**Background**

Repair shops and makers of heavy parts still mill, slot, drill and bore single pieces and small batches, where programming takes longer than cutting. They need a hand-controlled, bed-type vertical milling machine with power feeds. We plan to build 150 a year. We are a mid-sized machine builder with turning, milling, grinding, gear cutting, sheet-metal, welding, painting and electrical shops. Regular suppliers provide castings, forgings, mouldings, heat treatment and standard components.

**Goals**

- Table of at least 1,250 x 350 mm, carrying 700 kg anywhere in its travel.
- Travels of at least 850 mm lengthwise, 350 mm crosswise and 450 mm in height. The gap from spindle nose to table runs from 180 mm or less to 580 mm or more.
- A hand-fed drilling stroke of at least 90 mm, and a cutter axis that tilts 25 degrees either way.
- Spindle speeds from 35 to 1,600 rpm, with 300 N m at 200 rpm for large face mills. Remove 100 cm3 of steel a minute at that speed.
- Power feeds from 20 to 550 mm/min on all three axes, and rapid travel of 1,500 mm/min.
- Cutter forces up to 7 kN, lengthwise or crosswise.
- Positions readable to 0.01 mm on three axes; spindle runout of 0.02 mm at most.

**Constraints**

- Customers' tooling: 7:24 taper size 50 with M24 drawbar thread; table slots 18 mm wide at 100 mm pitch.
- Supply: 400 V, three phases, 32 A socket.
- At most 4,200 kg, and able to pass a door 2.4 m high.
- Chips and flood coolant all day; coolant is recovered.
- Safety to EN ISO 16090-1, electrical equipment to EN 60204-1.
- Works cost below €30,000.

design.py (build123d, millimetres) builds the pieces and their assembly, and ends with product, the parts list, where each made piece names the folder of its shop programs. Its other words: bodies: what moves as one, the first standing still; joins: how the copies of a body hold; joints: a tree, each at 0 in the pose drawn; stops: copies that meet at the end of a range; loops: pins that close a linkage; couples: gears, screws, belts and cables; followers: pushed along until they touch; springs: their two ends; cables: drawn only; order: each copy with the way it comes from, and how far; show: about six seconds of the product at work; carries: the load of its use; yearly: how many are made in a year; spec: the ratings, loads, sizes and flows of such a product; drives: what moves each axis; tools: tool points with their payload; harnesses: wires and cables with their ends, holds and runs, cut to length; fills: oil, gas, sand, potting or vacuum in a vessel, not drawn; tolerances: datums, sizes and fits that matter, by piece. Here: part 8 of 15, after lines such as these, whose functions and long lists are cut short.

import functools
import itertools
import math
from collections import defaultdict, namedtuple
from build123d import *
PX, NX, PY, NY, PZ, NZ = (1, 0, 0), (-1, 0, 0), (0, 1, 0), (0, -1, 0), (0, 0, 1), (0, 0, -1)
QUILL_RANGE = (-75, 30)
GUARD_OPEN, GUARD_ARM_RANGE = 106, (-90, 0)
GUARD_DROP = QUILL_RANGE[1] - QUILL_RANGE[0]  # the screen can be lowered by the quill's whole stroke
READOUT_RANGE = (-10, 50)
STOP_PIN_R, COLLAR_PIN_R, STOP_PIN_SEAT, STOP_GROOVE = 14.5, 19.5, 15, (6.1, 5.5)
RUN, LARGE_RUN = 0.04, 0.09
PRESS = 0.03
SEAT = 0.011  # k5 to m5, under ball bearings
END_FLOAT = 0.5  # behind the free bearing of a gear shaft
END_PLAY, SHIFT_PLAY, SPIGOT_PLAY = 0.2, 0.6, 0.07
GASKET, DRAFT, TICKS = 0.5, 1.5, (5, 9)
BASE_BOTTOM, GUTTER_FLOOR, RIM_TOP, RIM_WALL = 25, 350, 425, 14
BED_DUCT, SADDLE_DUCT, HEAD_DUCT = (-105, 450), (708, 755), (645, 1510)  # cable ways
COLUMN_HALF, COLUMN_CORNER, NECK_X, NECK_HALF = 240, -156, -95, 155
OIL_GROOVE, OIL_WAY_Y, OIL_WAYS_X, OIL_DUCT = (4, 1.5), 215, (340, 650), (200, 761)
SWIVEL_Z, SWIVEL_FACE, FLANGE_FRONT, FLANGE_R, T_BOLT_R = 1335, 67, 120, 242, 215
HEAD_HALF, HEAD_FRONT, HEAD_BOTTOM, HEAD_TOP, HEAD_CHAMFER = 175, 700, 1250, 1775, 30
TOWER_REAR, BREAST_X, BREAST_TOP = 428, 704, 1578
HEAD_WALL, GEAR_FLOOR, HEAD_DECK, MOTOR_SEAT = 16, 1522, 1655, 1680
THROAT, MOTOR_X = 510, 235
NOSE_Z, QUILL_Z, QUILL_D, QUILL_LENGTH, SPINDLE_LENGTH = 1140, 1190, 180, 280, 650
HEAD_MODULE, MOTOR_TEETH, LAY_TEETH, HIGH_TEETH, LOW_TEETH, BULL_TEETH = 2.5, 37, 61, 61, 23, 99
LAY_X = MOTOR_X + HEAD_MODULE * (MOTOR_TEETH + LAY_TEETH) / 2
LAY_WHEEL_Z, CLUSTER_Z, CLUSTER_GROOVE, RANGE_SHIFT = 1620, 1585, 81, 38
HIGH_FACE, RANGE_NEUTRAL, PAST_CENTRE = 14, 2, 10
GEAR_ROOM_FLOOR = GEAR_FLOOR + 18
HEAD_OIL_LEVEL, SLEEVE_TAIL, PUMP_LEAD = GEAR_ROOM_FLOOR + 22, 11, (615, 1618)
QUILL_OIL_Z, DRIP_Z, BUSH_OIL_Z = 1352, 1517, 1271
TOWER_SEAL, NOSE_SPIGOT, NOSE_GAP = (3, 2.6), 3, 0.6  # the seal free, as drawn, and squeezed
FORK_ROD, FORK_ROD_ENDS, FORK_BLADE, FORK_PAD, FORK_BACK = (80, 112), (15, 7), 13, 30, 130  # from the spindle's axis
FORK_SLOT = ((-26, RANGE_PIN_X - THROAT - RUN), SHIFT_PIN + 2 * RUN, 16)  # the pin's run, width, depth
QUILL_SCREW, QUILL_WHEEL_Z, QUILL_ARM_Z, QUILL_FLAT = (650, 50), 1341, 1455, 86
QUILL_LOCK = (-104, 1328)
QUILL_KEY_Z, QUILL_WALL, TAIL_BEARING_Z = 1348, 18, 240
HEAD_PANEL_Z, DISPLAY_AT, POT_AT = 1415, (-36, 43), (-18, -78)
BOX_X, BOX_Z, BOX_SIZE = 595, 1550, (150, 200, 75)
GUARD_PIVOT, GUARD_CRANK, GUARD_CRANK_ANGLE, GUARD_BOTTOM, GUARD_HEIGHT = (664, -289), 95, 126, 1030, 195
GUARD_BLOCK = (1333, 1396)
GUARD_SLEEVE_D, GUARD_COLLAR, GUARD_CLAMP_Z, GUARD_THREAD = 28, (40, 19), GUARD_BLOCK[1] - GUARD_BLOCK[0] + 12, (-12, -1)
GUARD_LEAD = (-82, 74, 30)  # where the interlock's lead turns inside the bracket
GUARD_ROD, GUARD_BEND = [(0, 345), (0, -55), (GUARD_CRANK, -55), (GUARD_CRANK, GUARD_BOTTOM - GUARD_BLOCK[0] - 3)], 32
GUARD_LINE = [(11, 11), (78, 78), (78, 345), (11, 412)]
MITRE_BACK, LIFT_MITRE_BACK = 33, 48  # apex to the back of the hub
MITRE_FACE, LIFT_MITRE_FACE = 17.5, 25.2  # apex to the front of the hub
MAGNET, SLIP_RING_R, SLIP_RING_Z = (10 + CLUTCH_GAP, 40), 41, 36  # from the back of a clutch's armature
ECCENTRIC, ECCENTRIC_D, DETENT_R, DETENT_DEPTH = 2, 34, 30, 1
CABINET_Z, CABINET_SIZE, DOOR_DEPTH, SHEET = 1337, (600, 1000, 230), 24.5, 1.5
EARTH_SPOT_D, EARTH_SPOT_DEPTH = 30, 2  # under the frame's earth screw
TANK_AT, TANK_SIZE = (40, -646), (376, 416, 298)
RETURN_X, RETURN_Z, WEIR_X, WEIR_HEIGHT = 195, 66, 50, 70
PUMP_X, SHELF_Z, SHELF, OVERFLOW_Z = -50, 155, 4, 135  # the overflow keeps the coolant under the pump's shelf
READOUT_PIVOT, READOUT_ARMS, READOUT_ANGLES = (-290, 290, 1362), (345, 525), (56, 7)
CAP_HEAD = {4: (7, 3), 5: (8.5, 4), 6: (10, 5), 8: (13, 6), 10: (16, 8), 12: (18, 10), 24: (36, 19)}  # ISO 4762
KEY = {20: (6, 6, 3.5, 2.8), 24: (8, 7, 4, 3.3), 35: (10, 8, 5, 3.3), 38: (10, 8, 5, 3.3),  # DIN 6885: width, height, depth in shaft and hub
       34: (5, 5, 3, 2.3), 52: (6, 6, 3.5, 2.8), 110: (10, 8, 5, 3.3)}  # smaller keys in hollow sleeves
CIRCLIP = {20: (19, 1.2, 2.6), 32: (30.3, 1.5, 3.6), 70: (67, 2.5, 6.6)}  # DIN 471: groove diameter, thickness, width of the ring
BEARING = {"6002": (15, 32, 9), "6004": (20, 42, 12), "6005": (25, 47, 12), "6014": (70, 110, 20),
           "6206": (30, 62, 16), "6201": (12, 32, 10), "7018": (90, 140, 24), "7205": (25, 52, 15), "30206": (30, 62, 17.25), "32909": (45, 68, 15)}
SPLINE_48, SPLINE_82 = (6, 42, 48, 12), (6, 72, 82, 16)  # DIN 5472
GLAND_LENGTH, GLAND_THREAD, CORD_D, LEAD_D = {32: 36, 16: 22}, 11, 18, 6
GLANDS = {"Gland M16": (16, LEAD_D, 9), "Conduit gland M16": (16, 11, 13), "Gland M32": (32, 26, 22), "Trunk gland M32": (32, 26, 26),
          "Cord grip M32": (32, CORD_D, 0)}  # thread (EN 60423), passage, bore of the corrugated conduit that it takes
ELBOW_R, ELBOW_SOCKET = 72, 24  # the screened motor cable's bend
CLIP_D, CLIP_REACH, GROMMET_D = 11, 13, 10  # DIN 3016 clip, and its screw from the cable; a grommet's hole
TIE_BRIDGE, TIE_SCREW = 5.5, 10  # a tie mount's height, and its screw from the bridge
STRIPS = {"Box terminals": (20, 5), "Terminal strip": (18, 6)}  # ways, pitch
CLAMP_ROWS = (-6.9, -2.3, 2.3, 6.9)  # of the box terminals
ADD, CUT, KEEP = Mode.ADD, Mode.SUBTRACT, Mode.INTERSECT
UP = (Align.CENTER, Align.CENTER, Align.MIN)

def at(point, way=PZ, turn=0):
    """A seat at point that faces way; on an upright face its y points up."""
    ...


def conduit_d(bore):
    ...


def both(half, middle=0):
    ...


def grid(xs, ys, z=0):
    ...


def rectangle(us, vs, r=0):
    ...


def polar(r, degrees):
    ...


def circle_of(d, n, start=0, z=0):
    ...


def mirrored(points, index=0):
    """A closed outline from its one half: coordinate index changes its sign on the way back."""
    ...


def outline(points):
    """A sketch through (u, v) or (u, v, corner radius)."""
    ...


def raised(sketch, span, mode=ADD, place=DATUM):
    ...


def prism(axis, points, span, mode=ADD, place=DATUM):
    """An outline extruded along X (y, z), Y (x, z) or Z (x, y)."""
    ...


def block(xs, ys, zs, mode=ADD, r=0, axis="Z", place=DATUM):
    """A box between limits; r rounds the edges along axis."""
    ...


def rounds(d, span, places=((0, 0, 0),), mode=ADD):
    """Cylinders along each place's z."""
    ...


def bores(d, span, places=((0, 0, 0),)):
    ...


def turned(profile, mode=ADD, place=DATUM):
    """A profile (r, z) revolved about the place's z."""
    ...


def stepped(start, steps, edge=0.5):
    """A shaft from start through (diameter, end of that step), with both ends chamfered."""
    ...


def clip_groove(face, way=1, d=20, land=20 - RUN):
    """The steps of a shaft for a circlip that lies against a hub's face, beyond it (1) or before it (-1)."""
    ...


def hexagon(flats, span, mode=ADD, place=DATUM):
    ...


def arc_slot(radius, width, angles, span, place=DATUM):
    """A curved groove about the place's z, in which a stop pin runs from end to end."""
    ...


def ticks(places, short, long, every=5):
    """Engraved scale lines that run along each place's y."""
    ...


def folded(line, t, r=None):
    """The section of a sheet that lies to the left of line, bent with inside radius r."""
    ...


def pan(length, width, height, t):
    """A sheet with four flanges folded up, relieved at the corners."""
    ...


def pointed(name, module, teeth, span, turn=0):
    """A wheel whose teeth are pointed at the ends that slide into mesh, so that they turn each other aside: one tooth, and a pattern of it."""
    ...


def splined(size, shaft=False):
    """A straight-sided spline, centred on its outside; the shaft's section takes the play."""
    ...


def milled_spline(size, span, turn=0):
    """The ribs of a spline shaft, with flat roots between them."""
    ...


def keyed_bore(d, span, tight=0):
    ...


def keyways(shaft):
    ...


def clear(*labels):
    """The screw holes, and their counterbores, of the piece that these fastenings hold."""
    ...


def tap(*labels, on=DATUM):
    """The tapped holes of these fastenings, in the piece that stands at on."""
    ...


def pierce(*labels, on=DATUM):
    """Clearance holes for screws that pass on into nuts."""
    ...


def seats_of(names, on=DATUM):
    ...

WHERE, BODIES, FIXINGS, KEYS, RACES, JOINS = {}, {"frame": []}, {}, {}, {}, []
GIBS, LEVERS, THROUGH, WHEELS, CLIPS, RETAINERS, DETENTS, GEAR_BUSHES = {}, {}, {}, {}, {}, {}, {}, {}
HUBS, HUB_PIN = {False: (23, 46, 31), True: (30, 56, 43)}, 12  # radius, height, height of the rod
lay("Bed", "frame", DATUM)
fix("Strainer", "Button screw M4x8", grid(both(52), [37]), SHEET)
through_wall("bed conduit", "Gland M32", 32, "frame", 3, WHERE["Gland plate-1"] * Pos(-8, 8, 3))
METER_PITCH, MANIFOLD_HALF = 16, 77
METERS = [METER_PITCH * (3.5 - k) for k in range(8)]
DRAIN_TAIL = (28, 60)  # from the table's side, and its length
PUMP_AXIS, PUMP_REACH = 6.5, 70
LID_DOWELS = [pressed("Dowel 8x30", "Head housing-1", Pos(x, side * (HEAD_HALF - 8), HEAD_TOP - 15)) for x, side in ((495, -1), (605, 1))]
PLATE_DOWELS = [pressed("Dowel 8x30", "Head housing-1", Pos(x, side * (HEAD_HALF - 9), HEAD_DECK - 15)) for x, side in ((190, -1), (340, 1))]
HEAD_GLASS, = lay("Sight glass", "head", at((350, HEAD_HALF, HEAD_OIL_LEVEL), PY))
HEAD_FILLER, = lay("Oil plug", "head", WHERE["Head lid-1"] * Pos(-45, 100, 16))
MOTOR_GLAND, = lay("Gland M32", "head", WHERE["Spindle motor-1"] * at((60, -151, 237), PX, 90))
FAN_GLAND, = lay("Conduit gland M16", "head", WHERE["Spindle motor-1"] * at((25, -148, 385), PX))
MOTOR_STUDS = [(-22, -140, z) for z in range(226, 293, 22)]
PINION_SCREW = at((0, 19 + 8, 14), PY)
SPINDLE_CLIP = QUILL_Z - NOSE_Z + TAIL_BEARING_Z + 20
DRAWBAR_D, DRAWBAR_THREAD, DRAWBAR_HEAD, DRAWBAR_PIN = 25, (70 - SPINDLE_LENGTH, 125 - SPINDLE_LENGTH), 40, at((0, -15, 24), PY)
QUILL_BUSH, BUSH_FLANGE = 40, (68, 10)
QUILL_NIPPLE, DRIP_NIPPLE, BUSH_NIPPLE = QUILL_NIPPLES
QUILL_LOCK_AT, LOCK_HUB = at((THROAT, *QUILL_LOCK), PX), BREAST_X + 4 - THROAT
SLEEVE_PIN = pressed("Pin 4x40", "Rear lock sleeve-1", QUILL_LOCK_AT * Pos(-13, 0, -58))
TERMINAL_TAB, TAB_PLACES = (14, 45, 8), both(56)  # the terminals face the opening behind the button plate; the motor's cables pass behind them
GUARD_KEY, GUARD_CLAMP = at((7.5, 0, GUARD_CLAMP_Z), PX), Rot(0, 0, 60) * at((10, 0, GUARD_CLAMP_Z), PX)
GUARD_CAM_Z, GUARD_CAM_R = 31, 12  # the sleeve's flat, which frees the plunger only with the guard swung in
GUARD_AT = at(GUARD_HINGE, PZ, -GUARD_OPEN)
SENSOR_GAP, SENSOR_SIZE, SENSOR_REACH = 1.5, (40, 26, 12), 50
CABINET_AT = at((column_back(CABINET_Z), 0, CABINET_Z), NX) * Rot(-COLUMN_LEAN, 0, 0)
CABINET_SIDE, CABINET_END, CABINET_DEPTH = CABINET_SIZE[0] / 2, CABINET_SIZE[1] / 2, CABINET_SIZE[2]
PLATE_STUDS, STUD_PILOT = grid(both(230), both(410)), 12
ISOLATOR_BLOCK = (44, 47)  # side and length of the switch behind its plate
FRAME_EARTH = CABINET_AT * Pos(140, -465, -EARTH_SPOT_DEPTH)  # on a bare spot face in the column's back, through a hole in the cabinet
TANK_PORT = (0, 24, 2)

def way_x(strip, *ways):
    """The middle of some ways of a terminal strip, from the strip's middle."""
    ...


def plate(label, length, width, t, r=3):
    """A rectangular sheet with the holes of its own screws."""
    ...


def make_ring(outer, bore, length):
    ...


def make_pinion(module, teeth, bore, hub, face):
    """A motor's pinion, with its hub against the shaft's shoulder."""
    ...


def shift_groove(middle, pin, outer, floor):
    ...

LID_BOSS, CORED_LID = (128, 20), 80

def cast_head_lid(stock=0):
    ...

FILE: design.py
def make_head_lid():
    with BuildPart() as lid:
        add(cast_head_lid())
        bores(110, (-LID_BOSS[1], END_FLOAT))  # 6014
        bores(8, (0, 40), seats_of(LID_DOWELS, WHERE["Head lid-1"]))
        bores(12, (0, FORK_ROD_ENDS[1] + 1), [FORK_ROD])
        bores(90, (0, 16))
        bores(16, (-16, 0), seats_of([HEAD_FILLER], WHERE["Head lid-1"]))
        bores(3, (0, 16), [(-45, 125)])  # breather
        clear("Head lid")
    return lid.part


def make_drawbar_cap():
    """It is lifted off to change a tool."""
    with BuildPart() as cap:
        turned([(40, -15), (44, -15), (44.95, -13), (44.95, 0), (60, 0), (57, 82), (54, 84), (54, 93, 4), (0, 93), (0, 86), (40, 86)])
    return cap.part


def make_motor_plate():
    thick, lay_shaft = MOTOR_SEAT - HEAD_DECK, [(LAY_X - MOTOR_X, 0)]
    with BuildPart() as seat:
        block((100 - MOTOR_X, TOWER_REAR - TOWER_SEAL[1] - MOTOR_X), both(HEAD_HALF - 0.5), (0, thick), r=4)
        bores(230 + SPIGOT_PLAY, (thick - 4.5, thick))  # IEC 132 B5
        bores(110, (0, thick))
        bores(62, (0, 16 + END_FLOAT), lay_shaft)
        bores(52, (0, 18), lay_shaft)
        bores(8, (0, 40), seats_of(PLATE_DOWELS, WHERE["Motor plate-1"]))
        clear("Motor plate")
        tap("Spindle motor", on=WHERE["Motor plate-1"])
    return seat.part


def make_tower_seal():
    with BuildPart() as strip:
        block(both(HEAD_HALF - 5), (0, MOTOR_SEAT - HEAD_DECK), (0, TOWER_SEAL[0]))
    return strip.part


def make_side_cover(label, side):
    with BuildPart() as cover:
        prism("Z", [(side * x, y, 3) for x, y in [(0, 35), (121, 35), (121, 0), (369, 0), (369, 260), (0, 260)]], (0, 10))
        chamfer(cover.edges().group_by(Axis.Z)[-1], 1.5)
        if side < 0:
            bores(50, (0, 10), seats_of(["Range shift shaft-1", HEAD_GLASS], WHERE[f"{label}-1"]))
        clear(label)
    return cover.part


POINTER_Y = QUILL_ARM_Z + 25 - HEAD_PANEL_Z
DEPTH_TICKS = ([at((QUILL_SCREW[1] + 10, POINTER_Y + QUILL_RANGE[1] - depth, 3), PZ, -90) for depth in range(0, 106, 5)], *TICKS, 2)


def make_head_panel():
    with BuildPart() as panel:
        plate("Head panel", 210, 304, 3)
        block(both(33, DISPLAY_AT[0]), both(54, DISPLAY_AT[1]), (0, 3), CUT)
        block(both(7, QUILL_SCREW[1]), (POINTER_Y + QUILL_RANGE[0] - 14, POINTER_Y + QUILL_RANGE[1] + 14), (0, 3), CUT, r=2)
        ticks(*DEPTH_TICKS)
        bores(22.5, (0, 3), [POT_AT])
        bores(40, (0, 3), [(QUILL_LOCK[0], QUILL_LOCK[1] - HEAD_PANEL_Z)])
    return panel.part


SCALE_ARC, SCALE_WIDTH, SCALE_DEGREES = 100, 20, range(-45, 46)


def make_swivel_scale():
    with BuildPart() as strip:
        revolve(Rot(0, 0, -SCALE_ARC / 2) * (Plane.XZ * outline(rectangle((FLANGE_R, FLANGE_R + 1), (0, SCALE_WIDTH)))), Axis.Z, SCALE_ARC)
        ticks([Rot(0, 0, angle) * at((FLANGE_R + 1, 0, 0), PX) for angle in SCALE_DEGREES], *TICKS)
    return strip.part


def make_motor_pinion():
    with BuildPart() as gear:
        add(make_pinion(HEAD_MODULE, MOTOR_TEETH, 38, 62, (MOTOR_SEAT - LAY_WHEEL_Z - 32, MOTOR_SEAT - LAY_WHEEL_Z + 2)))
        bores(6, both(10), [PINION_SCREW])
    return gear.part


LOW_PINION = [CLUSTER_Z - GEAR_FLOOR - drop for drop in (RANGE_SHIFT + 2, HIGH_FACE + RANGE_NEUTRAL)]  # one pair parts before the other meets


def make_lay_wheel():
    """Its hub reaches up to the bearing."""
    end = HEAD_DECK - LAY_WHEEL_Z
    with BuildPart() as gear:
        pointed("Lay wheel", HEAD_MODULE, LAY_TEETH, (0, 30))
        rounds(42, (30, end))
        keyed_bore(35, (0, end))
    return gear.part


BULL_HOLES = circle_of(176, 4, 45)  # for a puller


def make_bull_gear():
    with BuildPart() as gear:
        pointed("Bull gear", HEAD_MODULE, BULL_TEETH, (0, 32))
        keyed_bore(110, (0, 32))
        bores(9, (0, 32), BULL_HOLES)
    return gear.part


def make_layshaft():
    with BuildPart() as shaft:
        stepped(0, [(30 + SEAT, 16), (38, LOW_PINION[0]), (44, LAY_WHEEL_Z - GEAR_FLOOR), (35 + PRESS, HEAD_DECK - GEAR_FLOOR), (30 + SEAT, HEAD_DECK + 16 - GEAR_FLOOR)])
        pointed("Layshaft", HEAD_MODULE, LOW_TEETH, LOW_PINION)
        keyways("Layshaft")
    return shaft.part


SLEEVE_SPLINE, SLEEVE_BORE, SPLINE_RELIEF = (20, CLUSTER_Z + 95 - GEAR_FLOOR), (50, 100), 8  # from, to; the clear bore's size and start
SEAT_RELIEF = 4  # the cutter's run-out, inside the lower bearing


def make_drive_sleeve():
    """The ends of its six ribs stand on the lower bearing's inner ring, and the upper bearing stands on its collar."""
    length, (start, end) = HEAD_TOP - GEAR_FLOOR, SLEEVE_SPLINE
    with BuildPart() as sleeve:
        stepped(-SLEEVE_TAIL, [(70 + SEAT, start - SEAT_RELIEF), (67, end), (80, length - 20), (70 + SEAT, length)])
        milled_spline(SPLINE_82, (start, end - SPLINE_RELIEF))
        raised(splined(SPLINE_48), (-SLEEVE_TAIL, SLEEVE_BORE[1]), CUT)
        bores(SLEEVE_BORE[0], (SLEEVE_BORE[1], length))
    return sleeve.part


def make_range_fork():
    """Its bronze blade carries the range gears by their groove, at 0.08 N/mm2 under an oil jet; its pad slides on the rod, and has a slot for the lever's pin."""
    tips, front, (run, width, depth) = -16, FORK_ROD[0] + 20, FORK_SLOT
    with BuildPart() as fork:
        prism("Z", [(tips, -62, 3), (58, -62, 45), (front, 84, 20), (front, FORK_BACK, 12), (tips, FORK_BACK, 3), (tips, 50, 3), (50, 50, 49), (50, -50, 49), (tips, -50, 3)],
              both(FORK_PAD / 2))
        for side in (-1, 1):
            block((tips, front), (-62, FORK_ROD[1] - 18), (side * FORK_BLADE / 2, side * FORK_PAD / 2), CUT)
        with BuildSketch(Plane.XZ.offset(-FORK_BACK)):
            SlotCenterPoint((sum(run) / 2, 0), (run[1], 0), width)
        extrude(amount=depth, mode=CUT)
        bores(24, both(FORK_PAD / 2), [FORK_ROD])
    return fork.part


def make_fork_sleeve():
    with BuildPart() as sleeve:
        stepped(-FORK_PAD, [(24 + 2 * PRESS, 0), (28, FORK_PAD)])
        bores(16, both(FORK_PAD))
    return sleeve.part


def make_fork_rod():
    """It is pressed into the gear room's floor, and steadied by the lid."""
    length = HEAD_TOP - GEAR_ROOM_FLOOR
    with BuildPart() as rod:
        stepped(-FORK_ROD_ENDS[0], [(12 + PRESS, 0), (16 - RUN, length - END_PLAY), (12 - RUN, length + FORK_ROD_ENDS[1])])
    return rod.part


def make_high_gear():
    face = (LAY_WHEEL_Z - CLUSTER_Z, LAY_WHEEL_Z - CLUSTER_Z + HIGH_FACE)
    with BuildPart() as gear:
        turned([(0, -4), (45, -4), (45, 0), (55 + PRESS, 0), (55 + PRESS, 32), (60, 32), *shift_groove(CLUSTER_GROOVE, 12, 60, 49), (60, 94), (0, 94)])
        keyways("High gear")
        pointed("High gear", HEAD_MODULE, HIGH_TEETH, face)
        raised(splined(SPLINE_82), (-4, 94), CUT)
    return gear.part


QUILL_KEYWAY = [QUILL_KEY_Z - QUILL_Z - end + past for end, past in zip(QUILL_RANGE, (2, -2))]
QUILL_GROOVES = [QUILL_OIL_Z - QUILL_Z - QUILL_RANGE[1] + out for out in (30, 90)]  # they meet the oil hole with the quill so far out


def make_quill():
    radius, tail = (QUILL_D - RUN) / 2, BEARING["6014"][1] / 2  # the tail bearing floats in its bore
    with BuildPart() as quill:
        turned([(70, -NOSE_SPIGOT), (radius, -NOSE_SPIGOT), (radius, QUILL_LENGTH - 2), (radius - 1, QUILL_LENGTH), (tail, QUILL_LENGTH), (tail, TAIL_BEARING_Z - 3), (50, TAIL_BEARING_Z - 3),
                (50, 100), (63, 87), (63, 48), (70, 48)])
        for z in QUILL_GROOVES:
            turned(rectangle((QUILL_D / 2 - 1, radius), both(OIL_GROOVE[0] / 2, z)), CUT)
        block((QUILL_FLAT, radius), both(40), (QUILL_ARM_Z - 15 - QUILL_Z, QUILL_LENGTH), CUT)
        with BuildSketch(Plane.YZ.offset(radius - 6)):
            SlotCenterPoint((0, sum(QUILL_KEYWAY) / 2), (0, QUILL_KEYWAY[0]), 12)
        extrude(amount=6, mode=CUT)
        tap("Nose ring", "Quill arm", on=WHERE["Quill-1"])
    return quill.part


def make_quill_key():
    with BuildPart() as quill_key:
        stepped(-5.5, [(12 - RUN, 1), (20 + 2 * PRESS, QUILL_WALL)])
        bores(6, (5, QUILL_WALL))  # for a puller
    return quill_key.part


def make_nose_ring():
    """Its spigot clamps the outer rings of the two 7018; the flange stays clear of the quill."""
    spigot, flange = (140 - LARGE_RUN) / 2, NOSE_SPIGOT + NOSE_GAP
    with BuildPart() as ring:
        turned([(60.5, 0), (spigot, 0), (spigot, flange), (89.5, flange), (89.5, 24), (87.5, 26), (60.5, 26),
                (60.5, 19), (63, 19), (63, 15), (60.5, 15), (60.5, 11), (63, 11), (63, 7), (60.5, 7)])  # labyrinth
        clear("Nose ring")
    return ring.part


def taper_radius(depth):
    """Size 50 steep taper, 7:24, 69.85 at the gauge line."""
    return (69.85 - depth * 7 / 24) / 2


SPINDLE_SPLINE, SPINDLE_BORE, DRIVE_SLOT = (QUILL_Z - NOSE_Z + QUILL_LENGTH, SPINDLE_LENGTH), 26, (25.4, 12.5)
SOCKET = [(taper_radius(0), 0), (taper_radius(102), 102), (taper_radius(102), 135), (SPINDLE_BORE / 2, 140)]


def make_spindle():
    seat, (shoulder, end) = QUILL_Z - NOSE_Z, SPINDLE_SPLINE
    with BuildPart() as spindle:
        stepped(0, [(128.57, 22), (120, seat - 3), (102, seat), (90 + SEAT, seat + 44), (87, seat + 48), (90, seat + 66), (80, seat + TAIL_BEARING_Z), (70 + SEAT, SPINDLE_CLIP),
                    *clip_groove(SPINDLE_CLIP, d=70), (69.8, shoulder), (40, end)], 1)
        milled_spline(SPLINE_48, (shoulder + SPLINE_RELIEF, end))
        turned([(0, 0), *SOCKET, (SPINDLE_BORE / 2, end), (0, end)], CUT)
        block(both(DRIVE_SLOT[0] / 2), both(66), (0, DRIVE_SLOT[1]), CUT)
        tap("Drive key", on=WHERE["Spindle-1"])
    return spindle.part


def make_drive_key():
    with BuildPart() as drive_key:
        block(both(12.7), both(12), (0, 25))
        chamfer(drive_key.edges().group_by(Axis.Z)[-1], 1)
        clear("Drive key")
    return drive_key.part


def make_drawbar():
    run_out = DRAWBAR_THREAD[1] + 8
    with BuildPart() as bar:
        stepped(DRAWBAR_THREAD[0], [(24, run_out), (DRAWBAR_D, 0), (20 + PRESS, DRAWBAR_HEAD)], 1.5)
        turned([(0, run_out - 2), (12, run_out - 2), (DRAWBAR_D / 2, run_out), (0, run_out)])
        bores(8, (0, 30), [DRAWBAR_PIN])
    return bar.part


def make_drawbar_head():
    with BuildPart() as head:
        stepped(0, [(44, 12)], 1.5)
        hexagon(30, (12, DRAWBAR_HEAD))
        bores(20, (0, DRAWBAR_HEAD))
        bores(8, (0, 30), [DRAWBAR_PIN])
    return head.part


def make_quill_arm():
    """The quill screw's nut. Its z points away from the quill, its y up."""
    across, out, foot = QUILL_SCREW[1], QUILL_SCREW[0] - THROAT - QUILL_FLAT, FIXINGS["Quill arm"].grip
    with BuildPart() as arm:
        prism("Y", [(-22, 0), (across + 17, 0), (across + 17, out + 24, 6), (across - 17, out + 24, 6), (across - 17, foot, 8), (-22, foot)], both(15))
        block(both(17, across), (15, 33), (out - 17, out + 24), r=6, axis="Y")
        bores(20, (-15, 33), [at((across, 0, out), PY)])  # Tr20x4
        bores(6, (out + 12, out + 24), [(across, 25)])
        clear("Quill arm")
    return arm.part


QUILL_THREAD = (-6, 172)


def make_quill_screw_bush():
    """It takes the quill's weight on its top, and the drilling thrust in its recess."""
    top = HEAD_BOTTOM + BUSH_FLANGE[1] - QUILL_WHEEL_Z + MITRE_BACK
    with BuildPart() as bush:
        stepped(top, [(34, -20), (42 - RUN, 0), BUSH_FLANGE])
        bores(20, (top, 0))
        bores(32, (top + QUILL_BUSH, BUSH_FLANGE[1]))
        bores(3, (QUILL_SCREW[1] - HEAD_HALF, 0), seats_of([BUSH_NIPPLE], WHERE["Quill screw bush-1"]))
        clear("Quill screw bush")
    return bush.part


def make_quill_screw():
    with BuildPart() as screw:
        stepped(-MITRE_BACK - QUILL_BUSH - END_PLAY, [(20 - RUN, -MITRE_BACK), (20 + SEAT, -MITRE_FACE), (24, 4 - MITRE_FACE),
                                                      (15, QUILL_THREAD[0]), (19.9, QUILL_THREAD[1])])  # its collar sets the quill's weight on the mitre gear
        keyways("Quill screw")
        tap("Thrust washer", on=WHERE["Quill screw-1"])
    return screw.part


def make_lock_sleeve(span, bore):
    """One of the two sleeves that pinch the quill."""
    with BuildPart() as sleeve:
        rounds(36 - RUN, span)
        bores(bore, span)
        bores(QUILL_D, both(20), [at((-QUILL_LOCK[0], 0, 0), PY)])
        bores(4, (0, 41), seats_of([SLEEVE_PIN], QUILL_LOCK_AT))
    return sleeve.part


def make_quill_lock_screw():
    with BuildPart() as screw:
        stepped(-48, [(16, LOCK_HUB), (12 - RUN, LOCK_HUB + 20)], 1)
        bores(4, both(6), [at((0, 0, LOCK_HUB + HUB_PIN), PY)])
    return screw.part


def make_button_box():
    on = WHERE["Button box-1"]
    with BuildPart() as box:
        pan(*BOX_SIZE, 2)
        block(both(24), both(85), (-2, 0), CUT, r=4, place=on.inverse() * WHERE["Button plate-1"])
        for label, d in (("box motor", 32.5), ("box supply", 32.5), ("box fan", 16.5), ("box switch", 16.5), ("box lamp", 16.5)):
            bores(d, (-2, 0), seats_of(THROUGH[label][0], on))
        tap("Button plate", on=on)
    return box.part


def make_button_box_back():
    with BuildPart() as sheet:
        plate("Button box back", *BOX_SIZE[:2], 2)
        bores(GROMMET_D, (0, 2), [(x - BOX_X, z - BOX_Z) for x, z in (HEAD_DUCT, PUMP_LEAD)])
    return sheet.part


def make_terminal_tab():
    width, length, thickness = TERMINAL_TAB
    with BuildPart() as tab:
        block(both(width / 2), (10 - length, 10), (0, thickness))
        bores(4, (0, thickness))
    return tab.part


def make_button_plate():
    with BuildPart() as sheet:
        plate("Button plate", 74, 198, 2)
        bores(22.5, (-2, 0), seats_of(THROUGH["head buttons"][0], WHERE["Button plate-1"]))
    return sheet.part


def make_coolant_block():
    with BuildPart() as holder:
        prism("X", [(-14, 0), (44, 0), (44, 10), (14, 10), (14, 34), (-14, 34)], both(14))
        bores(16.66, both(14), [at((0, 0, 20), PX)])  # G3/8
        clear("Coolant block")
    return holder.part


def make_guard_bracket():
    wall, height = -HEAD_HALF - GUARD_PIVOT[1], GUARD_BLOCK[1] - GUARD_BLOCK[0]
    with BuildPart() as bracket:
        prism("Z", [(-142, wall), (-142, wall - 10), (-112, wall - 10, 11), (-112, -26, 3), (26, -26, 3), (26, 26, 3), (-14, 26, 12), (-64, wall - 12, 12), (-64, wall)], (0, height))
        block((-142, -104), (wall - 10, wall), (-19, height))
        block((-106.5, -22.5), (-16, 30), (0, 45), CUT, r=7)  # the interlock switch's pocket
        bores(GUARD_SLEEVE_D, (0, height))
        bores(6, (-1, STOP_PIN_SEAT), seats_of(["Stop pin-3"], WHERE["Guard bracket-1"]))
        block((-28, 0), both(7.5), (0, 45), CUT)
        bores(10, (0, height), [GUARD_LEAD[:2]])
        bores(16, (-50, wall), [at(GUARD_LEAD, PY)])
        bores(10, (-2, 24), seats_of(["Ball plunger-4"], WHERE["Guard bracket-1"]))
        clear("Guard bracket")
        tap("Guard switch", on=WHERE["Guard bracket-1"])
    return bracket.part


GUARD_DIMPLES = [Rot(0, 0, 90 - GUARD_CRANK_ANGLE - angle) * at((GUARD_SLEEVE_D / 2, 0, 12), PX) for angle in GUARD_ARM_RANGE]
GUARD_STOPS = [-GUARD_CRANK_ANGLE - angle for angle in GUARD_ARM_RANGE]
GUARD_KEYWAY = ((GUARD_CLAMP_Z, GUARD_CLAMP_Z + GUARD_DROP), 5.1, 7)  # the pin's run, width, and floor from the axis


def make_guard_rod():
    with BuildPart() as rod:
        with BuildLine(Plane.XZ) as path:
            FilletPolyline(*GUARD_ROD, radius=GUARD_BEND)
        with BuildSketch(Plane.XY.offset(GUARD_ROD[0][1])):
            Circle(10)
        sweep(path=path.line)
        run, width, floor = GUARD_KEYWAY
        with BuildSketch(Plane.YZ.offset(floor)):
            SlotCenterPoint((0, sum(run) / 2), (0, run[0]), width)
        extrude(amount=10, mode=CUT)
        bores(5, (0, 10), seats_of(["Guard stop pin-1"], WHERE["Guard rod-1"]))
        tap("Tie mount", on=WHERE["Guard rod-1"])
    return rod.part


def make_guard_sleeve():
    height, (collar, thick) = GUARD_BLOCK[1] - GUARD_BLOCK[0], GUARD_COLLAR
    with BuildPart() as sleeve:
        stepped(GUARD_THREAD[0], [(25, GUARD_THREAD[1] + 3), (GUARD_SLEEVE_D - LARGE_RUN, height), (collar, height + thick)])  # M25x1.5
        bores(20.25, (GUARD_THREAD[0], height + thick))
        block((GUARD_CAM_R, collar), both(10), both(8, GUARD_CAM_Z), CUT, place=Rot(0, 0, 180 - GUARD_CRANK_ANGLE))
        bores(4.5, (-2, 0), GUARD_DIMPLES)
        bores(5, (0, collar / 2), [GUARD_KEY])
        bores(6, (-1, collar / 2), [GUARD_CLAMP])
        arc_slot(COLLAR_PIN_R, STOP_GROOVE[0], GUARD_STOPS, (height, height + thick))
    return sleeve.part


def make_sensor_tab():
    with BuildPart() as tab:
        block((-16, SENSOR_REACH + SENSOR_SIZE[0] / 2), both(16), (0, 5), r=12)
        bores(20.3, (0, 5))
        tap("Guard sensor", on=WHERE["Sensor tab-1"])
    return tab.part


EYE_SLOT_ANGLE, EYE_SLOT_WIDTH = GUARD_CRANK_ANGLE - 45 + GUARD_OPEN / 2, 5.1
EYE_SLOT_FLOOR = 10.1 * math.cos(math.radians(GUARD_OPEN / 2) + math.asin(EYE_SLOT_WIDTH / 20.2))


def make_guard_eye():
    """The rod's pin rides in the upper eye's slot, and carries the screen while its set screws are slack."""
    with BuildPart() as eye:
        add(make_ring(32, 20.25, 20))
        block((math.hypot(*GUARD_LINE[0]), 17), both(8), (0, 20), CUT)
        block((EYE_SLOT_FLOOR, 20), both(20), both(EYE_SLOT_WIDTH / 2, 10), CUT, place=Rot(0, 0, EYE_SLOT_ANGLE))
        bores(6, (0, 17), [at((0, 0, 10), NY)])
    return eye.part


def make_guard_frame():
    (front, near), (_, far) = GUARD_LINE[1:3]
    with BuildPart() as frame:
        prism("Z", folded(GUARD_LINE, 3), (0, GUARD_HEIGHT))
        for corner, turn, length in ((near, 225, 120), (near, 90, far - near - 16), (far, 135, 120)):
            block((16 if turn == 90 else 14, length), both(5), (20, GUARD_HEIGHT - 20), CUT, place=at((front, corner, 0), PZ, turn))
        clear("Guard frame")
    return frame.part


def make_guard_pane():
    inside = [p[:2] for p in folded(GUARD_LINE, 3)[:3:-1]]
    inside[0] = (inside[0][0] + 6, inside[0][1] + 6)
    with BuildPart() as pane:
        prism("Z", folded(inside, 3, 6), (2, GUARD_HEIGHT - 2))
        pierce("Guard frame", on=GUARD_AT)
    return pane.part


# ======================================================================== Cabinet, tank, readout

def make_cabinet():
    with BuildPart() as cabinet:
        pan(*CABINET_SIZE[:2], CABINET_DEPTH - SHEET, SHEET)
        bores(STUD_PILOT + 0.3, (0, SHEET), PLATE_STUDS)
        for vent in seats_of(["Filter fan-1", "Vent-1"], CABINET_AT):
            block(both(60), both(60), (-SHEET, 0), CUT, r=4, place=vent)
        bores(32.5, (-SHEET, 0), seats_of([THROUGH[label][0][0] for label in ("cabinet top", "cabinet power", "cabinet control", "mains")], CABINET_AT))
        block(*[both(ISOLATOR_BLOCK[0] / 2 + 0.5)] * 2, (-SHEET, 0), CUT, r=8, place=CABINET_AT.inverse() * WHERE["Isolator-1"])
        bores(16.5, (-SHEET, 0), seats_of(THROUGH["cabinet back"][0], CABINET_AT))
        bores(EARTH_SPOT_D, (0, EARTH_SPOT_DEPTH + SHEET), [CABINET_AT.inverse() * FRAME_EARTH])
        clear("Cabinet")
        pierce("Filter fan", "Vent", "Hinge leaf", "Isolator", "Cord ties", on=CABINET_AT)
    return cabinet.part


def make_plate_stud():
    with BuildPart() as stud:
        rounds(STUD_PILOT, (-SHEET, 0))
        rounds(16, (0, 15))
        bores(8, (-SHEET, 15))
    return stud.part


def make_cabinet_frame(inset, width):
    with BuildPart() as frame:
        block(both(CABINET_SIDE - inset), both(CABINET_END - inset), (0, SHEET))
        block(both(CABINET_SIDE - width), both(CABINET_END - width), (0, SHEET), CUT, r=5)
    return frame.part


def make_cabinet_door():
    with BuildPart() as door:
        pan(*CABINET_SIZE[:2], DOOR_DEPTH, SHEET)
        bores(22.5, (-SHEET, 0), seats_of(["Door lock-1"], WHERE["Cabinet door-1"]))
        pierce("Hinge door leaf", on=WHERE["Cabinet door-1"])
    return door.part


def make_mounting_plate():
    with BuildPart() as sheet:
        plate("Mounting plate", 500, 860, 3)
        tap("Converter", "Braking resistor", "Transformer", "Power supply", "Mounting rail", "Wiring duct", "Tie mount", on=WHERE["Mounting plate-1"])
    return sheet.part


def make_coolant_tank():
    """Floor, front and back in one; the two ends are welded in."""
    length, half, height = TANK_SIZE[0], TANK_SIZE[1] / 2, TANK_SIZE[2]
    with BuildPart() as tank:
        prism("X", folded([(-half, height), (-half, 0), (half, 0), (half, height)], 2), both(length / 2))
        bores(32.5, (-2, 0), seats_of(THROUGH["tank hose"][0], WHERE["Coolant tank-1"]))
    return tank.part


def make_tank_end():
    half = TANK_SIZE[1] / 2 - 2
    with BuildPart() as wall:
        prism("Z", mirrored([(half, 2, 2), (half, TANK_SIZE[2])]), (0, 2))
        bores(25, (-2, 0), [TANK_PORT])
        bores(16.5, (-2, 0), seats_of(THROUGH["tank cable"][0], WHERE["Tank end-1"]))
        block(both(40), (OVERFLOW_Z, OVERFLOW_Z + 10), (0, 2), CUT, r=4)
        with BuildSketch(), Locations(*grid(both(36), range(200, 261, 15))):  # vents for the pump's motor
            SlotOverall(60, 6)
        extrude(amount=2, mode=CUT)
    return wall.part


def make_pump_shelf():
    with BuildPart() as shelf:
        block(both(85), both(TANK_SIZE[1] / 2 - 2), (0, SHELF))
        bores(114, (0, SHELF))
        block((-42, 15), (0, 170), (0, SHELF), CUT, r=12)  # the way of the outlet and its hose
        tap("Coolant pump", on=WHERE["Pump shelf-1"])
    return shelf.part


def make_tank_weir():
    """Fines settle ahead of it, and the coolant runs over to the pump."""
    half = TANK_SIZE[1] / 2 - 2
    with BuildPart() as weir:
        prism("Z", mirrored([(half - 3, 0), (half, 3), (half, WEIR_HEIGHT)]), (0, 2))
    return weir.part


def make_tank_lid():
    with BuildPart() as lid:
        pan(TANK_SIZE[0] + 9, TANK_SIZE[1] + 9, 20, 2)
    return lid.part


RETURN_STUB = 45


def make_return_pipe():
    with BuildPart() as pipe:
        stepped(0, [(38, 8), (32, RETURN_STUB - 6), (33.5, RETURN_STUB)], 1)  # with a bead for the hose
        bores(25, (0, RETURN_STUB))
    return pipe.part

READOUT_REACH = READOUT_PIVOT[1] - COLUMN_HALF
READOUT_LUG = mirrored([(22, 12), (22, READOUT_REACH + 22, 20)])

def make_readout_bracket():
    with BuildPart() as bracket:
        block(both(47), (-68, 2), (0, 12), r=6)
        prism("Y", READOUT_LUG, (-45, 0))
        bores(12, (-24, 0), [at((0, 0, READOUT_REACH), PY)])
        bores(6, (0, STOP_PIN_SEAT), seats_of(["Stop pin-4"], WHERE["Readout bracket-1"]))
        clear("Readout bracket")
    return bracket.part


def make_readout_arm(inner):
    length = READOUT_ARMS[0 if inner else 1]
    with BuildPart() as arm:
        with BuildSketch():
            SlotCenterPoint((length / 2, 0), (length, 0), 40)
        extrude(amount=35)
        bores(16, (0, 35))
        arc_slot(STOP_PIN_R, STOP_GROOVE[0], [-a for a in READOUT_RANGE], (0, STOP_GROOVE[1]))
        tap("Tie mount", on=WHERE["Inner readout arm-1" if inner else "Outer readout arm-1"])
        if inner:
            rounds(38, (35, 58), [(length, 0)])
            bores(12, (34, 58), [(length, 0)])
            bores(6, (0, STOP_PIN_SEAT), seats_of(["Stop pin-5"], WHERE["Inner readout arm-1"]))
        else:
            clear("Outer readout arm")
    return arm.part


# ======================================================================== Bought parts

def make_cap_screw(d, length):
    head, socket = CAP_HEAD[d]
    with BuildPart() as screw:
        stepped(-length, [(d, 0), (head, d)], min(0.6, d / 10))
        hexagon(socket, (0.45 * d, d), CUT)
    return screw.part


def make_button_screw(d, length):
    with BuildPart() as screw:
        turned([(0, -length), (d / 2, -length), (d / 2, 0), (0.95 * d, 0), (0.95 * d, 0.1 * d), (0.75 * d, 0.35 * d), (0.4 * d, 0.55 * d), (0, 0.55 * d)])
        hexagon({4: 2.5, 5: 3}[d], (0.15 * d, d), CUT)
    return screw.part


def make_gib_screw():
    with BuildPart() as screw:
        stepped(-40, [(8, 0), (18, 8)])
        block(both(9), both(1), (5, 8), CUT)
    return screw.part


def make_set_screw():
    with BuildPart() as screw:
        stepped(-8, [(6, 0)], 0.6)
        hexagon(3, (-3.5, 0), CUT)
    return screw.part


def make_pivot_screw():
    with BuildPart() as screw:
        stepped(-18, [(12, 0), (16 - RUN, 40), (24, 51)])  # ISO 7379
        hexagon(8, (45, 51), CUT)
    return screw.part


def make_nut(d, flats, height):
    with BuildPart() as nut:
        hexagon(flats, (0, height))
        bores(d, (0, height))
    return nut.part


def make_dome_nut():
    with BuildPart() as nut:
        hexagon(18, (0, 9.6))
        turned([(0, 9.6), (8.55, 9.6), (8.55, 24, 8.3), (0, 24)])
        bores(12, (0, 14.4))
    return nut.part


def make_locknut(d, outer, width):
    with BuildPart() as nut:
        turned([(d / 2, 0), (0.3 * outer + 0.2 * d - 2, 0), (outer / 2, 2), (outer / 2, width), (d / 2, width)])
        with PolarLocations(outer / 2, 4):
            Box(4, 5, width, align=UP, mode=CUT)
    return nut.part


def make_pin(d, length):
    with BuildPart() as pin:
        stepped(0, [(d, length)], 0.4)
    return pin.part


def make_spring_pin(length):
    """4.5 across when free; drawn closed by its hole."""
    with BuildPart() as pin:
        stepped(0, [(4 + PRESS, length)], 0.4)
        bores(2.4, (0, length))
        Box(4, 0.3, length, align=(Align.MIN, Align.CENTER, Align.MIN), mode=CUT)
    return pin.part


def make_key(d, length):
    with BuildPart() as parallel_key:
        with BuildSketch():
            SlotOverall(length, KEY[d][0])
        extrude(amount=KEY[d][1])
    return parallel_key.part


def make_bearing(number, inner):
    bore, outside, width = BEARING[number]
    split = bore + 0.32 * (outside - bore)
    with BuildPart() as ring:
        if inner:
            add(make_ring(split, bore, width))
        else:
            lip = (outside - 0.32 * (outside - bore)) / 2
            turned([(split / 2 + 0.02, 0.3), (lip, 0.3), (lip, 0), (outside / 2, 0), (outside / 2, width), (lip, width), (lip, width - 0.3), (split / 2 + 0.02, width - 0.3)])
    return ring.part


def make_t_bolt():
    with BuildPart() as bolt:
        block(both(13), both(13), (-10, 0))
        stepped(-1, [(16, 92)], 1)
    return bolt.part


def make_slot_nut():
    with BuildPart() as nut:
        prism("X", mirrored([(3.8, -3), (3.8, -7), (6.5, -7), (6.5, -13)]), both(6.5))  # DIN 508
        bores(6, (-13, 0))
    return nut.part


def make_levelling_foot():
    with BuildPart() as foot:
        turned([(0, 0), (55, 0), (55, 8), (25, 14), (0, 14)])
        hexagon(36, (14, BASE_BOTTOM))
        rounds(24, (BASE_BOTTOM, BASE_BOTTOM + 48))
    return foot.part


def make_sprocket():
    with BuildPart() as wheel:
        rounds(83, (0, 9))
        bores(10.4, (0, 9), circle_of(76.36, 15))
        rounds(45, (9, 30))
        bores(20, (0, 30))
    return wheel.part


def make_chain_anchor():
    with BuildPart() as anchor:
        rounds(16, (-30, 0))
        block(both(10), both(11), (0, 36), r=4, axis="Y")
        block(both(10), both(7), (16, 36), CUT)
        rounds(5, both(11), [at((0, 0, 27), PY)])
    return anchor.part


def make_clutch_magnet():
    """Its last 8 mm carry two slip rings."""
    with BuildPart() as magnet:
        rounds(2 * SLIP_RING_R, MAGNET)
        for z in (SLIP_RING_Z - 5, SLIP_RING_Z):
            turned(rectangle((SLIP_RING_R - 3, SLIP_RING_R), both(1, z)), CUT)
        keyed_bore(20, MAGNET)
    return magnet.part


def make_brush_holder():
    """Two sprung brushes, with their tips at x = 0 and a terminal behind each."""
    with BuildPart() as holder:
        block((2, 24), both(12), (0, 14), r=2)
        for z in both(2.5, 7):
            block((0, 27), both(2.5), both(1.4, z))
        clear("Brush holder")
    return holder.part


def make_terminals():
    with BuildPart() as strip:
        plate("Box terminals", 2 * TAB_PLACES[1] + 10, 20, 3)
        block(both(TAB_PLACES[1] - 6), both(10), (3, 17))
        bores(3.5, (13, 17), grid([way_x("Box terminals", k + 1) for k in range(STRIPS["Box terminals"][0])], CLAMP_ROWS))
    return strip.part


def socket(thread, place):
    """A round plug's socket, with its mouth on place."""
    rounds(thread, (-SOCKET_SHELL - 2, 0), [place])
    bores(1.5, (-8, 0), [place * Pos(p) for p in circle_of(5, 4, 45)])


SOCKET_SHELL = 12
FEED_MOTOR_SOCKET, COOLANT_SOCKET, LUBRICATOR_SOCKET = at((-105, 0, 160 + SOCKET_SHELL)), at((-62, 30 + SOCKET_SHELL, 71), PY), at((37 + SOCKET_SHELL, 60, 50), PX)  # M12
READOUT_SOCKETS = [at((28, y, 75), NX, 90) for y in (-5, 20, 45)] + [at((30 - SOCKET_SHELL, 70, 75), NX)]  # three D-sub 9 and an M12


def make_tie_mount():
    """The cable lies along x on a bridge."""
    with BuildPart() as mount:
        block((-TIE_SCREW - 5, 4), both(6), (0, 3), r=1)
        block(both(4), both(4), (2, TIE_BRIDGE))
        block(both(2.7), both(6), (2, 4), CUT)
        clear("Tie mount")
    return mount.part


def make_cable_clip():
    """DIN 3016, with the cable along x."""
    eye = at((0, 0, CLIP_D / 2 + 2), PX)
    with BuildPart() as clip:
        rounds(CLIP_D + 3, both(6), [eye])
        block(both(6), (-CLIP_REACH - 6, 0.5), (0, 3))
        bores(CLIP_D, both(6), [eye])
        clear("Cable clip")
    return clip.part


def make_grommet():
    with BuildPart() as grommet:
        stepped(-5, [(GROMMET_D, 0), (GROMMET_D + 3, 1.5)])
        bores(LEAD_D, (-5, 1.5))
    return grommet.part


def make_pillar(length):
    with BuildPart() as pillar:
        rounds(6, (-8, 0))
        hexagon(10, (0, length))
        bores(6, (length - 14, length))
    return pillar.part


def make_gear_oil_pump():
    barrel = [at((0, 0, PUMP_AXIS), PY)]
    with BuildPart() as pump:
        plate("Gear oil pump", 56, 24, 6)
        block(both(13), (-18, 16), (0, 24), r=3)
        rounds(12, (16, PUMP_REACH - 14), barrel)
        bores(8, (PUMP_REACH - 31 - 2 * ECCENTRIC, PUMP_REACH), barrel)
        rounds(18, (-34, -18), [at((0, 0, 13), PY)])  # suction strainer
        rounds(8, (13, 20), [at((0, -12, 18), NX)])  # delivery
    return pump.part


def make_guard_sensor():
    with BuildPart() as sensor:
        plate("Guard sensor", *SENSOR_SIZE, r=2)
    return sensor.part


def make_head_oil_pump():
    with BuildPart() as pump:
        plate("Head oil pump", 40, 68, 5, 12)
        rounds(40, (5, 62))
        rounds(14, (18, 30), [at((0, 0, 10), PX)])  # suction strainer
        rounds(10, (18, 28), [at((0, 0, 32), NX)])  # delivery
    return pump.part


def make_circlip(d):
    root, thickness, width = CIRCLIP[d]
    lugs = [polar(root / 2 + 2.2, angle) for angle in both(math.degrees(6 / root))]
    with BuildPart() as clip:
        rounds(root + 1.6 * width, (0, thickness), [(-0.2 * width, 0)])
        rounds(4.6, (0, thickness), lugs)
        bores(root, (0, thickness))
        bores(2, (0, thickness), lugs)
        block((0, d), both(1.5), (0, thickness), CUT)
    return clip.part


def make_shaft_seal(bore, outside, width):
    """DIN 3760 A, with its lip toward +z."""
    lip, rim = bore / 2, outside / 2
    with BuildPart() as seal:
        turned([(lip + 1, 0), (rim, 0), (rim, width), (rim - 1.5, width), (rim - 1.5, 1.5), (lip + 2.5, 1.5), (lip + 2.5, width - 0.5), (lip + 0.8, width - 0.5), (lip, width - 1.3), (lip, width - 1.8)])
    return seal.part


def make_disc_spring(outer, inner, thickness, height):
    """As fitted."""
    rim, hole = outer / 2, inner / 2
    with BuildPart() as spring:
        turned([(hole, height - thickness), (rim - 1, 0), (rim, 0), (rim, thickness), (hole + 1, height), (hole, height)])
    return spring.part


def make_countersunk_screw():
    with BuildPart() as screw:
        turned([(0, -16), (2.5, -16), (2.5, -3.1), (5.6, 0), (0, 0)])
        hexagon(3, (-2, 0), CUT)
    return screw.part


def make_oil_manifold():
    with BuildPart() as manifold:
        block(both(MANIFOLD_HALF), both(9), (0, 16), r=2)
        for x in METERS:
            hexagon(10, (9, 28), place=at((x, 0, 8), NY))
        hexagon(10, (MANIFOLD_HALF, MANIFOLD_HALF + 11), place=at((0, 0, 8), NX))
        clear("Oil manifold")
    return manifold.part


def make_slide_distributor():
    """Its three outlets are sealed on the slide's face by O-rings of its own."""
    with BuildPart() as distributor:
        block(both(8), both(42), (0, 22), r=2)
        hexagon(10, (22, 32))
        bores(2.5, (0, 10), grid([0], (-METER_PITCH, 0, METER_PITCH)))
        clear("Slide distributor")
    return distributor.part


def make_oil_union():
    with BuildPart() as union:
        rounds(8, (-7, 0))
        hexagon(10, (0, 10))
        bores(2.5, (-7, 10))
    return union.part


def make_drain_elbow():
    out, length = DRAIN_TAIL
    tail = [at((0, 0, out), NX)]
    with BuildPart() as elbow:
        stepped(-16, [(33.25, 0), (36, out + 18)])
        hexagon(41, (0, 8))
        rounds(32, (0, length), tail)
        bores(26, (-16, out + 14))
        bores(25, (0, length), tail)
    return elbow.part


def fins(radius, height, span, angles):
    with Locations(*[Rot(0, 0, angle) * Pos(radius, 0, span[0]) for angle in angles]):
        Box(2 * height, 4, span[1] - span[0], align=UP)


def make_spindle_motor():
    """IEC 132 B5, with a fan of its own under the cowl."""
    with BuildPart() as motor:
        turned([(40, 1), (40, -4), (115, -4), (115, 0), (150, 0), (150, 16), (104, 16), (104, 317), (129, 317), (129, 438, 22), (95, 438), (95, 434), (0, 434), (0, 60), (22.5, 60), (22.5, 1)])
        block(both(60), (-172, -100), (203, 316), r=8, axis="Y")  # terminal box
        block(both(54), (-172, -128), (209, 310), CUT, r=16, axis="Y")
        block((-40, -8), (-140, -128), (215, 303))
        for stud in (at(p, NY) for p in MOTOR_STUDS):  # U, V, W and earth, M5
            rounds(5, (0, 12), [stud])
            hexagon(8, (1.5, 6), place=stud)
        block((-30, 25), (-162, -120), (360, 410), r=5, axis="Y")
        for name, thread in ((MOTOR_GLAND, 32), (FAN_GLAND, 16)):
            bores(thread, (-GLAND_THREAD - 1, 0), seats_of([name], WHERE["Spindle motor-1"]))
        tap("Terminal lid", on=WHERE["Spindle motor-1"])
        block((-39, 0), (-125, -100), (80, 173))  # rating plate
        rounds(9, (125, 132), [Rot(0, 0, angle) * at((0, 0, 333), PX) for angle in range(45, 360, 90)])
        for angle, turn in ((-135, 90), (-45, 0)):  # lifting eyes
            rounds(14, (100, 122), [Rot(0, 0, angle) * at((0, 0, 173), PX)])
            with Locations(Rot(0, 0, angle) * Pos(135, 0, 173) * Rot(turn, 0, 0)):
                Torus(14, 4)
        clear("Spindle motor")
        fins(104, 19, (40, 317), [a + 90 * k for k in range(4) for a in (-32, -24, -16, -8, 0, 8, 16, 24, 32)])
        fins(104, 9, (40, 317), range(45, 360, 90))
    return motor.part


def make_terminal_lid():
    with BuildPart() as lid:
        plate("Terminal lid", 124, 117, 6, 8)
        extrude(Pos(0, 0, 6) * outline(mirrored([(54, -50, 14), (54, 50, 14)])), 9, dir=PZ, taper=40)
    return lid.part


def make_feed_motor():
    """IEC 90 B5."""
    with BuildPart() as motor:
        turned([(26, 1), (26, -3.5), (65, -3.5), (65, 0), (100, 0), (100, 11), (62, 11), (62, 50), (76, 55), (76, 205), (88, 205), (88, 285, 15), (0, 285), (0, 40), (15, 40), (15, 1)])
        fins(76, 11, (60, 205), range(0, 360, 15))
        block((-125, -70), both(45), (70, 160), r=6, axis="X")
        socket(12, FEED_MOTOR_SOCKET)
        clear("Feed motor")
    return motor.part


def make_motor_shaft(label, d, length, journal, inside):
    with BuildPart() as shaft:
        stepped(-inside, [(journal - RUN, 0), (d + SEAT, length)])
        keyways(label)
    return shaft.part


def make_collet_chuck():
    """SK50 shank, ER40 nut."""
    with BuildPart() as chuck:
        turned([(0, 101.75), (taper_radius(101.75), 101.75), (taper_radius(0), 0), (taper_radius(0), -3.2), (48.75, -3.2), (48.75, -7.5), (45.6, -9.5), (45.6, -12.7), (48.75, -14.7),
                (48.75, -19.1), (25, -19.1), (25, -30), (31.5, -30), (31.5, -58), (27, -62), (10, -62), (10, -20), (0, -20)])
        for side in (-1, 1):
            block(both(12.85), (side * 36.6 + 1.1, side * 50), (-19.1, -3.2), CUT)
        with Locations((0, 0, -62)), PolarLocations(31.5, 6):
            Box(6, 7, 18, align=UP, mode=CUT)
        bores(24, (55, 102))
    return chuck.part


def make_coolant_pump():
    """An immersion pump that hangs by its flange."""
    with BuildPart() as pump:
        turned([(0, -147), (55, -147), (55, -112), (25, -102), (25, 0), (75, 0), (75, 7), (52, 7), (52, 130, 12), (0, 130)])
        rounds(18, (0, 85), [at((0, 0, -127), PY)])
        block((-80, -45), both(30), (45, 105), r=4, axis="X")
        socket(12, COOLANT_SOCKET)
        clear("Coolant pump")
    return pump.part


def make_oil_pump():
    with BuildPart() as pump:
        block(both(55), (20, 88), (0, 4), r=4)
        block(both(50), (-62, 30), (4, 86), r=10, axis="Y")
        block(both(54), (30, 44), (4, 90), r=6, axis="Y")
        rounds(44, (44, 75), [at((15, 0, 50), PY)])
        rounds(26, (44, 56), [at((-30, 0, 62), PY)])
        socket(12, LUBRICATOR_SOCKET)
        clear("Oil pump")
    return pump.part


def make_plug(thread, length, flats, head):
    with BuildPart() as plug:
        rounds(thread, (-length, 0))
        hexagon(flats, (0, head))
        turned([(0, head), (0.3 * flats, head), (0.3 * flats, head + 4, 2), (0, head + 4)])
    return plug.part


def make_sight_glass():
    with BuildPart() as glass:
        rounds(27, (-10, 0))
        hexagon(32, (0, 9))
        bores(22, (6, 9))
    return glass.part


def make_core_plug():
    with BuildPart() as plug:
        turned([(0, -12), (11.7, -12), (12.1, -10), (12.1, 0), (19, 0), (19, 8, 4), (0, 8)])
    return plug.part


def make_ball_plunger():
    """The tip of its ball is at the origin."""
    with BuildPart() as plunger:
        stepped(2.5, [(10, 25.5)], 0.8)
        bores(6.1, (2.5, 6 + 2 * DETENT_DEPTH))
        hexagon(5, (21, 25.5), CUT)
    return plunger.part


def make_plunger_ball():
    with BuildPart() as ball, Locations((0, 0, 3)):
        Sphere(3)
    return ball.part


def make_gland(name):
    """It grips a cable in its passage, and a corrugated conduit in its outer half."""
    thread, bore, conduit = GLANDS[name]
    length, radius = GLAND_LENGTH[thread], max(thread * 0.62, conduit_d(conduit) / 2 + 2.4)
    with BuildPart() as gland:
        turned([(0, -GLAND_THREAD), (thread / 2, -GLAND_THREAD), (thread / 2, 0), (radius, 0), (radius, length, 2), (0, length)])
        hexagon(2 * radius + 1, (0, 5))
        hexagon(2 * radius + 1, (0.45 * length, 0.75 * length))
        bores(bore, (-GLAND_THREAD, length))
        if conduit:
            bores(conduit_d(conduit), (length / 2, length))
    return gland.part


ELBOW_OUTLET = at((ELBOW_R, 0, ELBOW_R), PX)


def make_conduit_elbow():
    thread, bore, conduit = GLANDS["Trunk gland M32"]
    with BuildPart() as elbow:
        rounds(thread, (-GLAND_THREAD, 0))
        hexagon(41, (0, 5))
        revolve(Face(Wire.make_circle(17)), Axis((ELBOW_R, 0, 0), PY), 90)
        rounds(40, (0, ELBOW_SOCKET), [ELBOW_OUTLET])
        revolve(Face(Wire.make_circle(bore / 2)), Axis((ELBOW_R, 0, 0), PY), 90, mode=CUT)
        bores(bore, (-GLAND_THREAD, 0))
        bores(bore, (0, ELBOW_SOCKET), [ELBOW_OUTLET])
        bores(conduit_d(conduit), (6, ELBOW_SOCKET), [ELBOW_OUTLET])
    return elbow.part


def make_button(kind):
    """A 22 mm panel device; its contact block is drawn within the barrel."""
    with BuildPart() as button:
        turned([(0, -40), (10.5, -40), (10.5, -14), (11, -14), (11, 0), (14.5, 0), (14.5, 7, 2), (11, 7), (11, 5), (0, 5)])
        if kind == "stop":
            turned([(0, 5), (9, 5), (9, 16), (20, 18), (20, 30, 7), (0, 31)])
        else:
            rounds(20, (5, 9))
        if kind == "selector":
            block(both(3), both(13), (9, 22), r=2)
    return button.part


def make_rotary_base(skirt, square=False):
    with BuildPart() as base:
        rounds(22, (-18, 0))
        if square:
            block(both(skirt / 2), both(skirt / 2), (0, 6), r=6)
            block(*[both(ISOLATOR_BLOCK[0] / 2)] * 2, (-ISOLATOR_BLOCK[1], 0), r=8)
            bores(16, (-19, -15))
            clear("Isolator")
        else:
            turned([(0, 0), (skirt / 2, 0), (skirt / 2, 6, 2), (0, 6)])
        bores(12, (-18, 6))
    return base.part


def make_speed_knob():
    with BuildPart() as knob:
        turned([(0, -18), (6 - RUN / 2, -18), (6 - RUN / 2, 6.1), (26, 6.1), (25, 10), (17, 12), (15, 30, 3), (0, 30)])
        bores(6, (13, 30), circle_of(35, 10))
    return knob.part
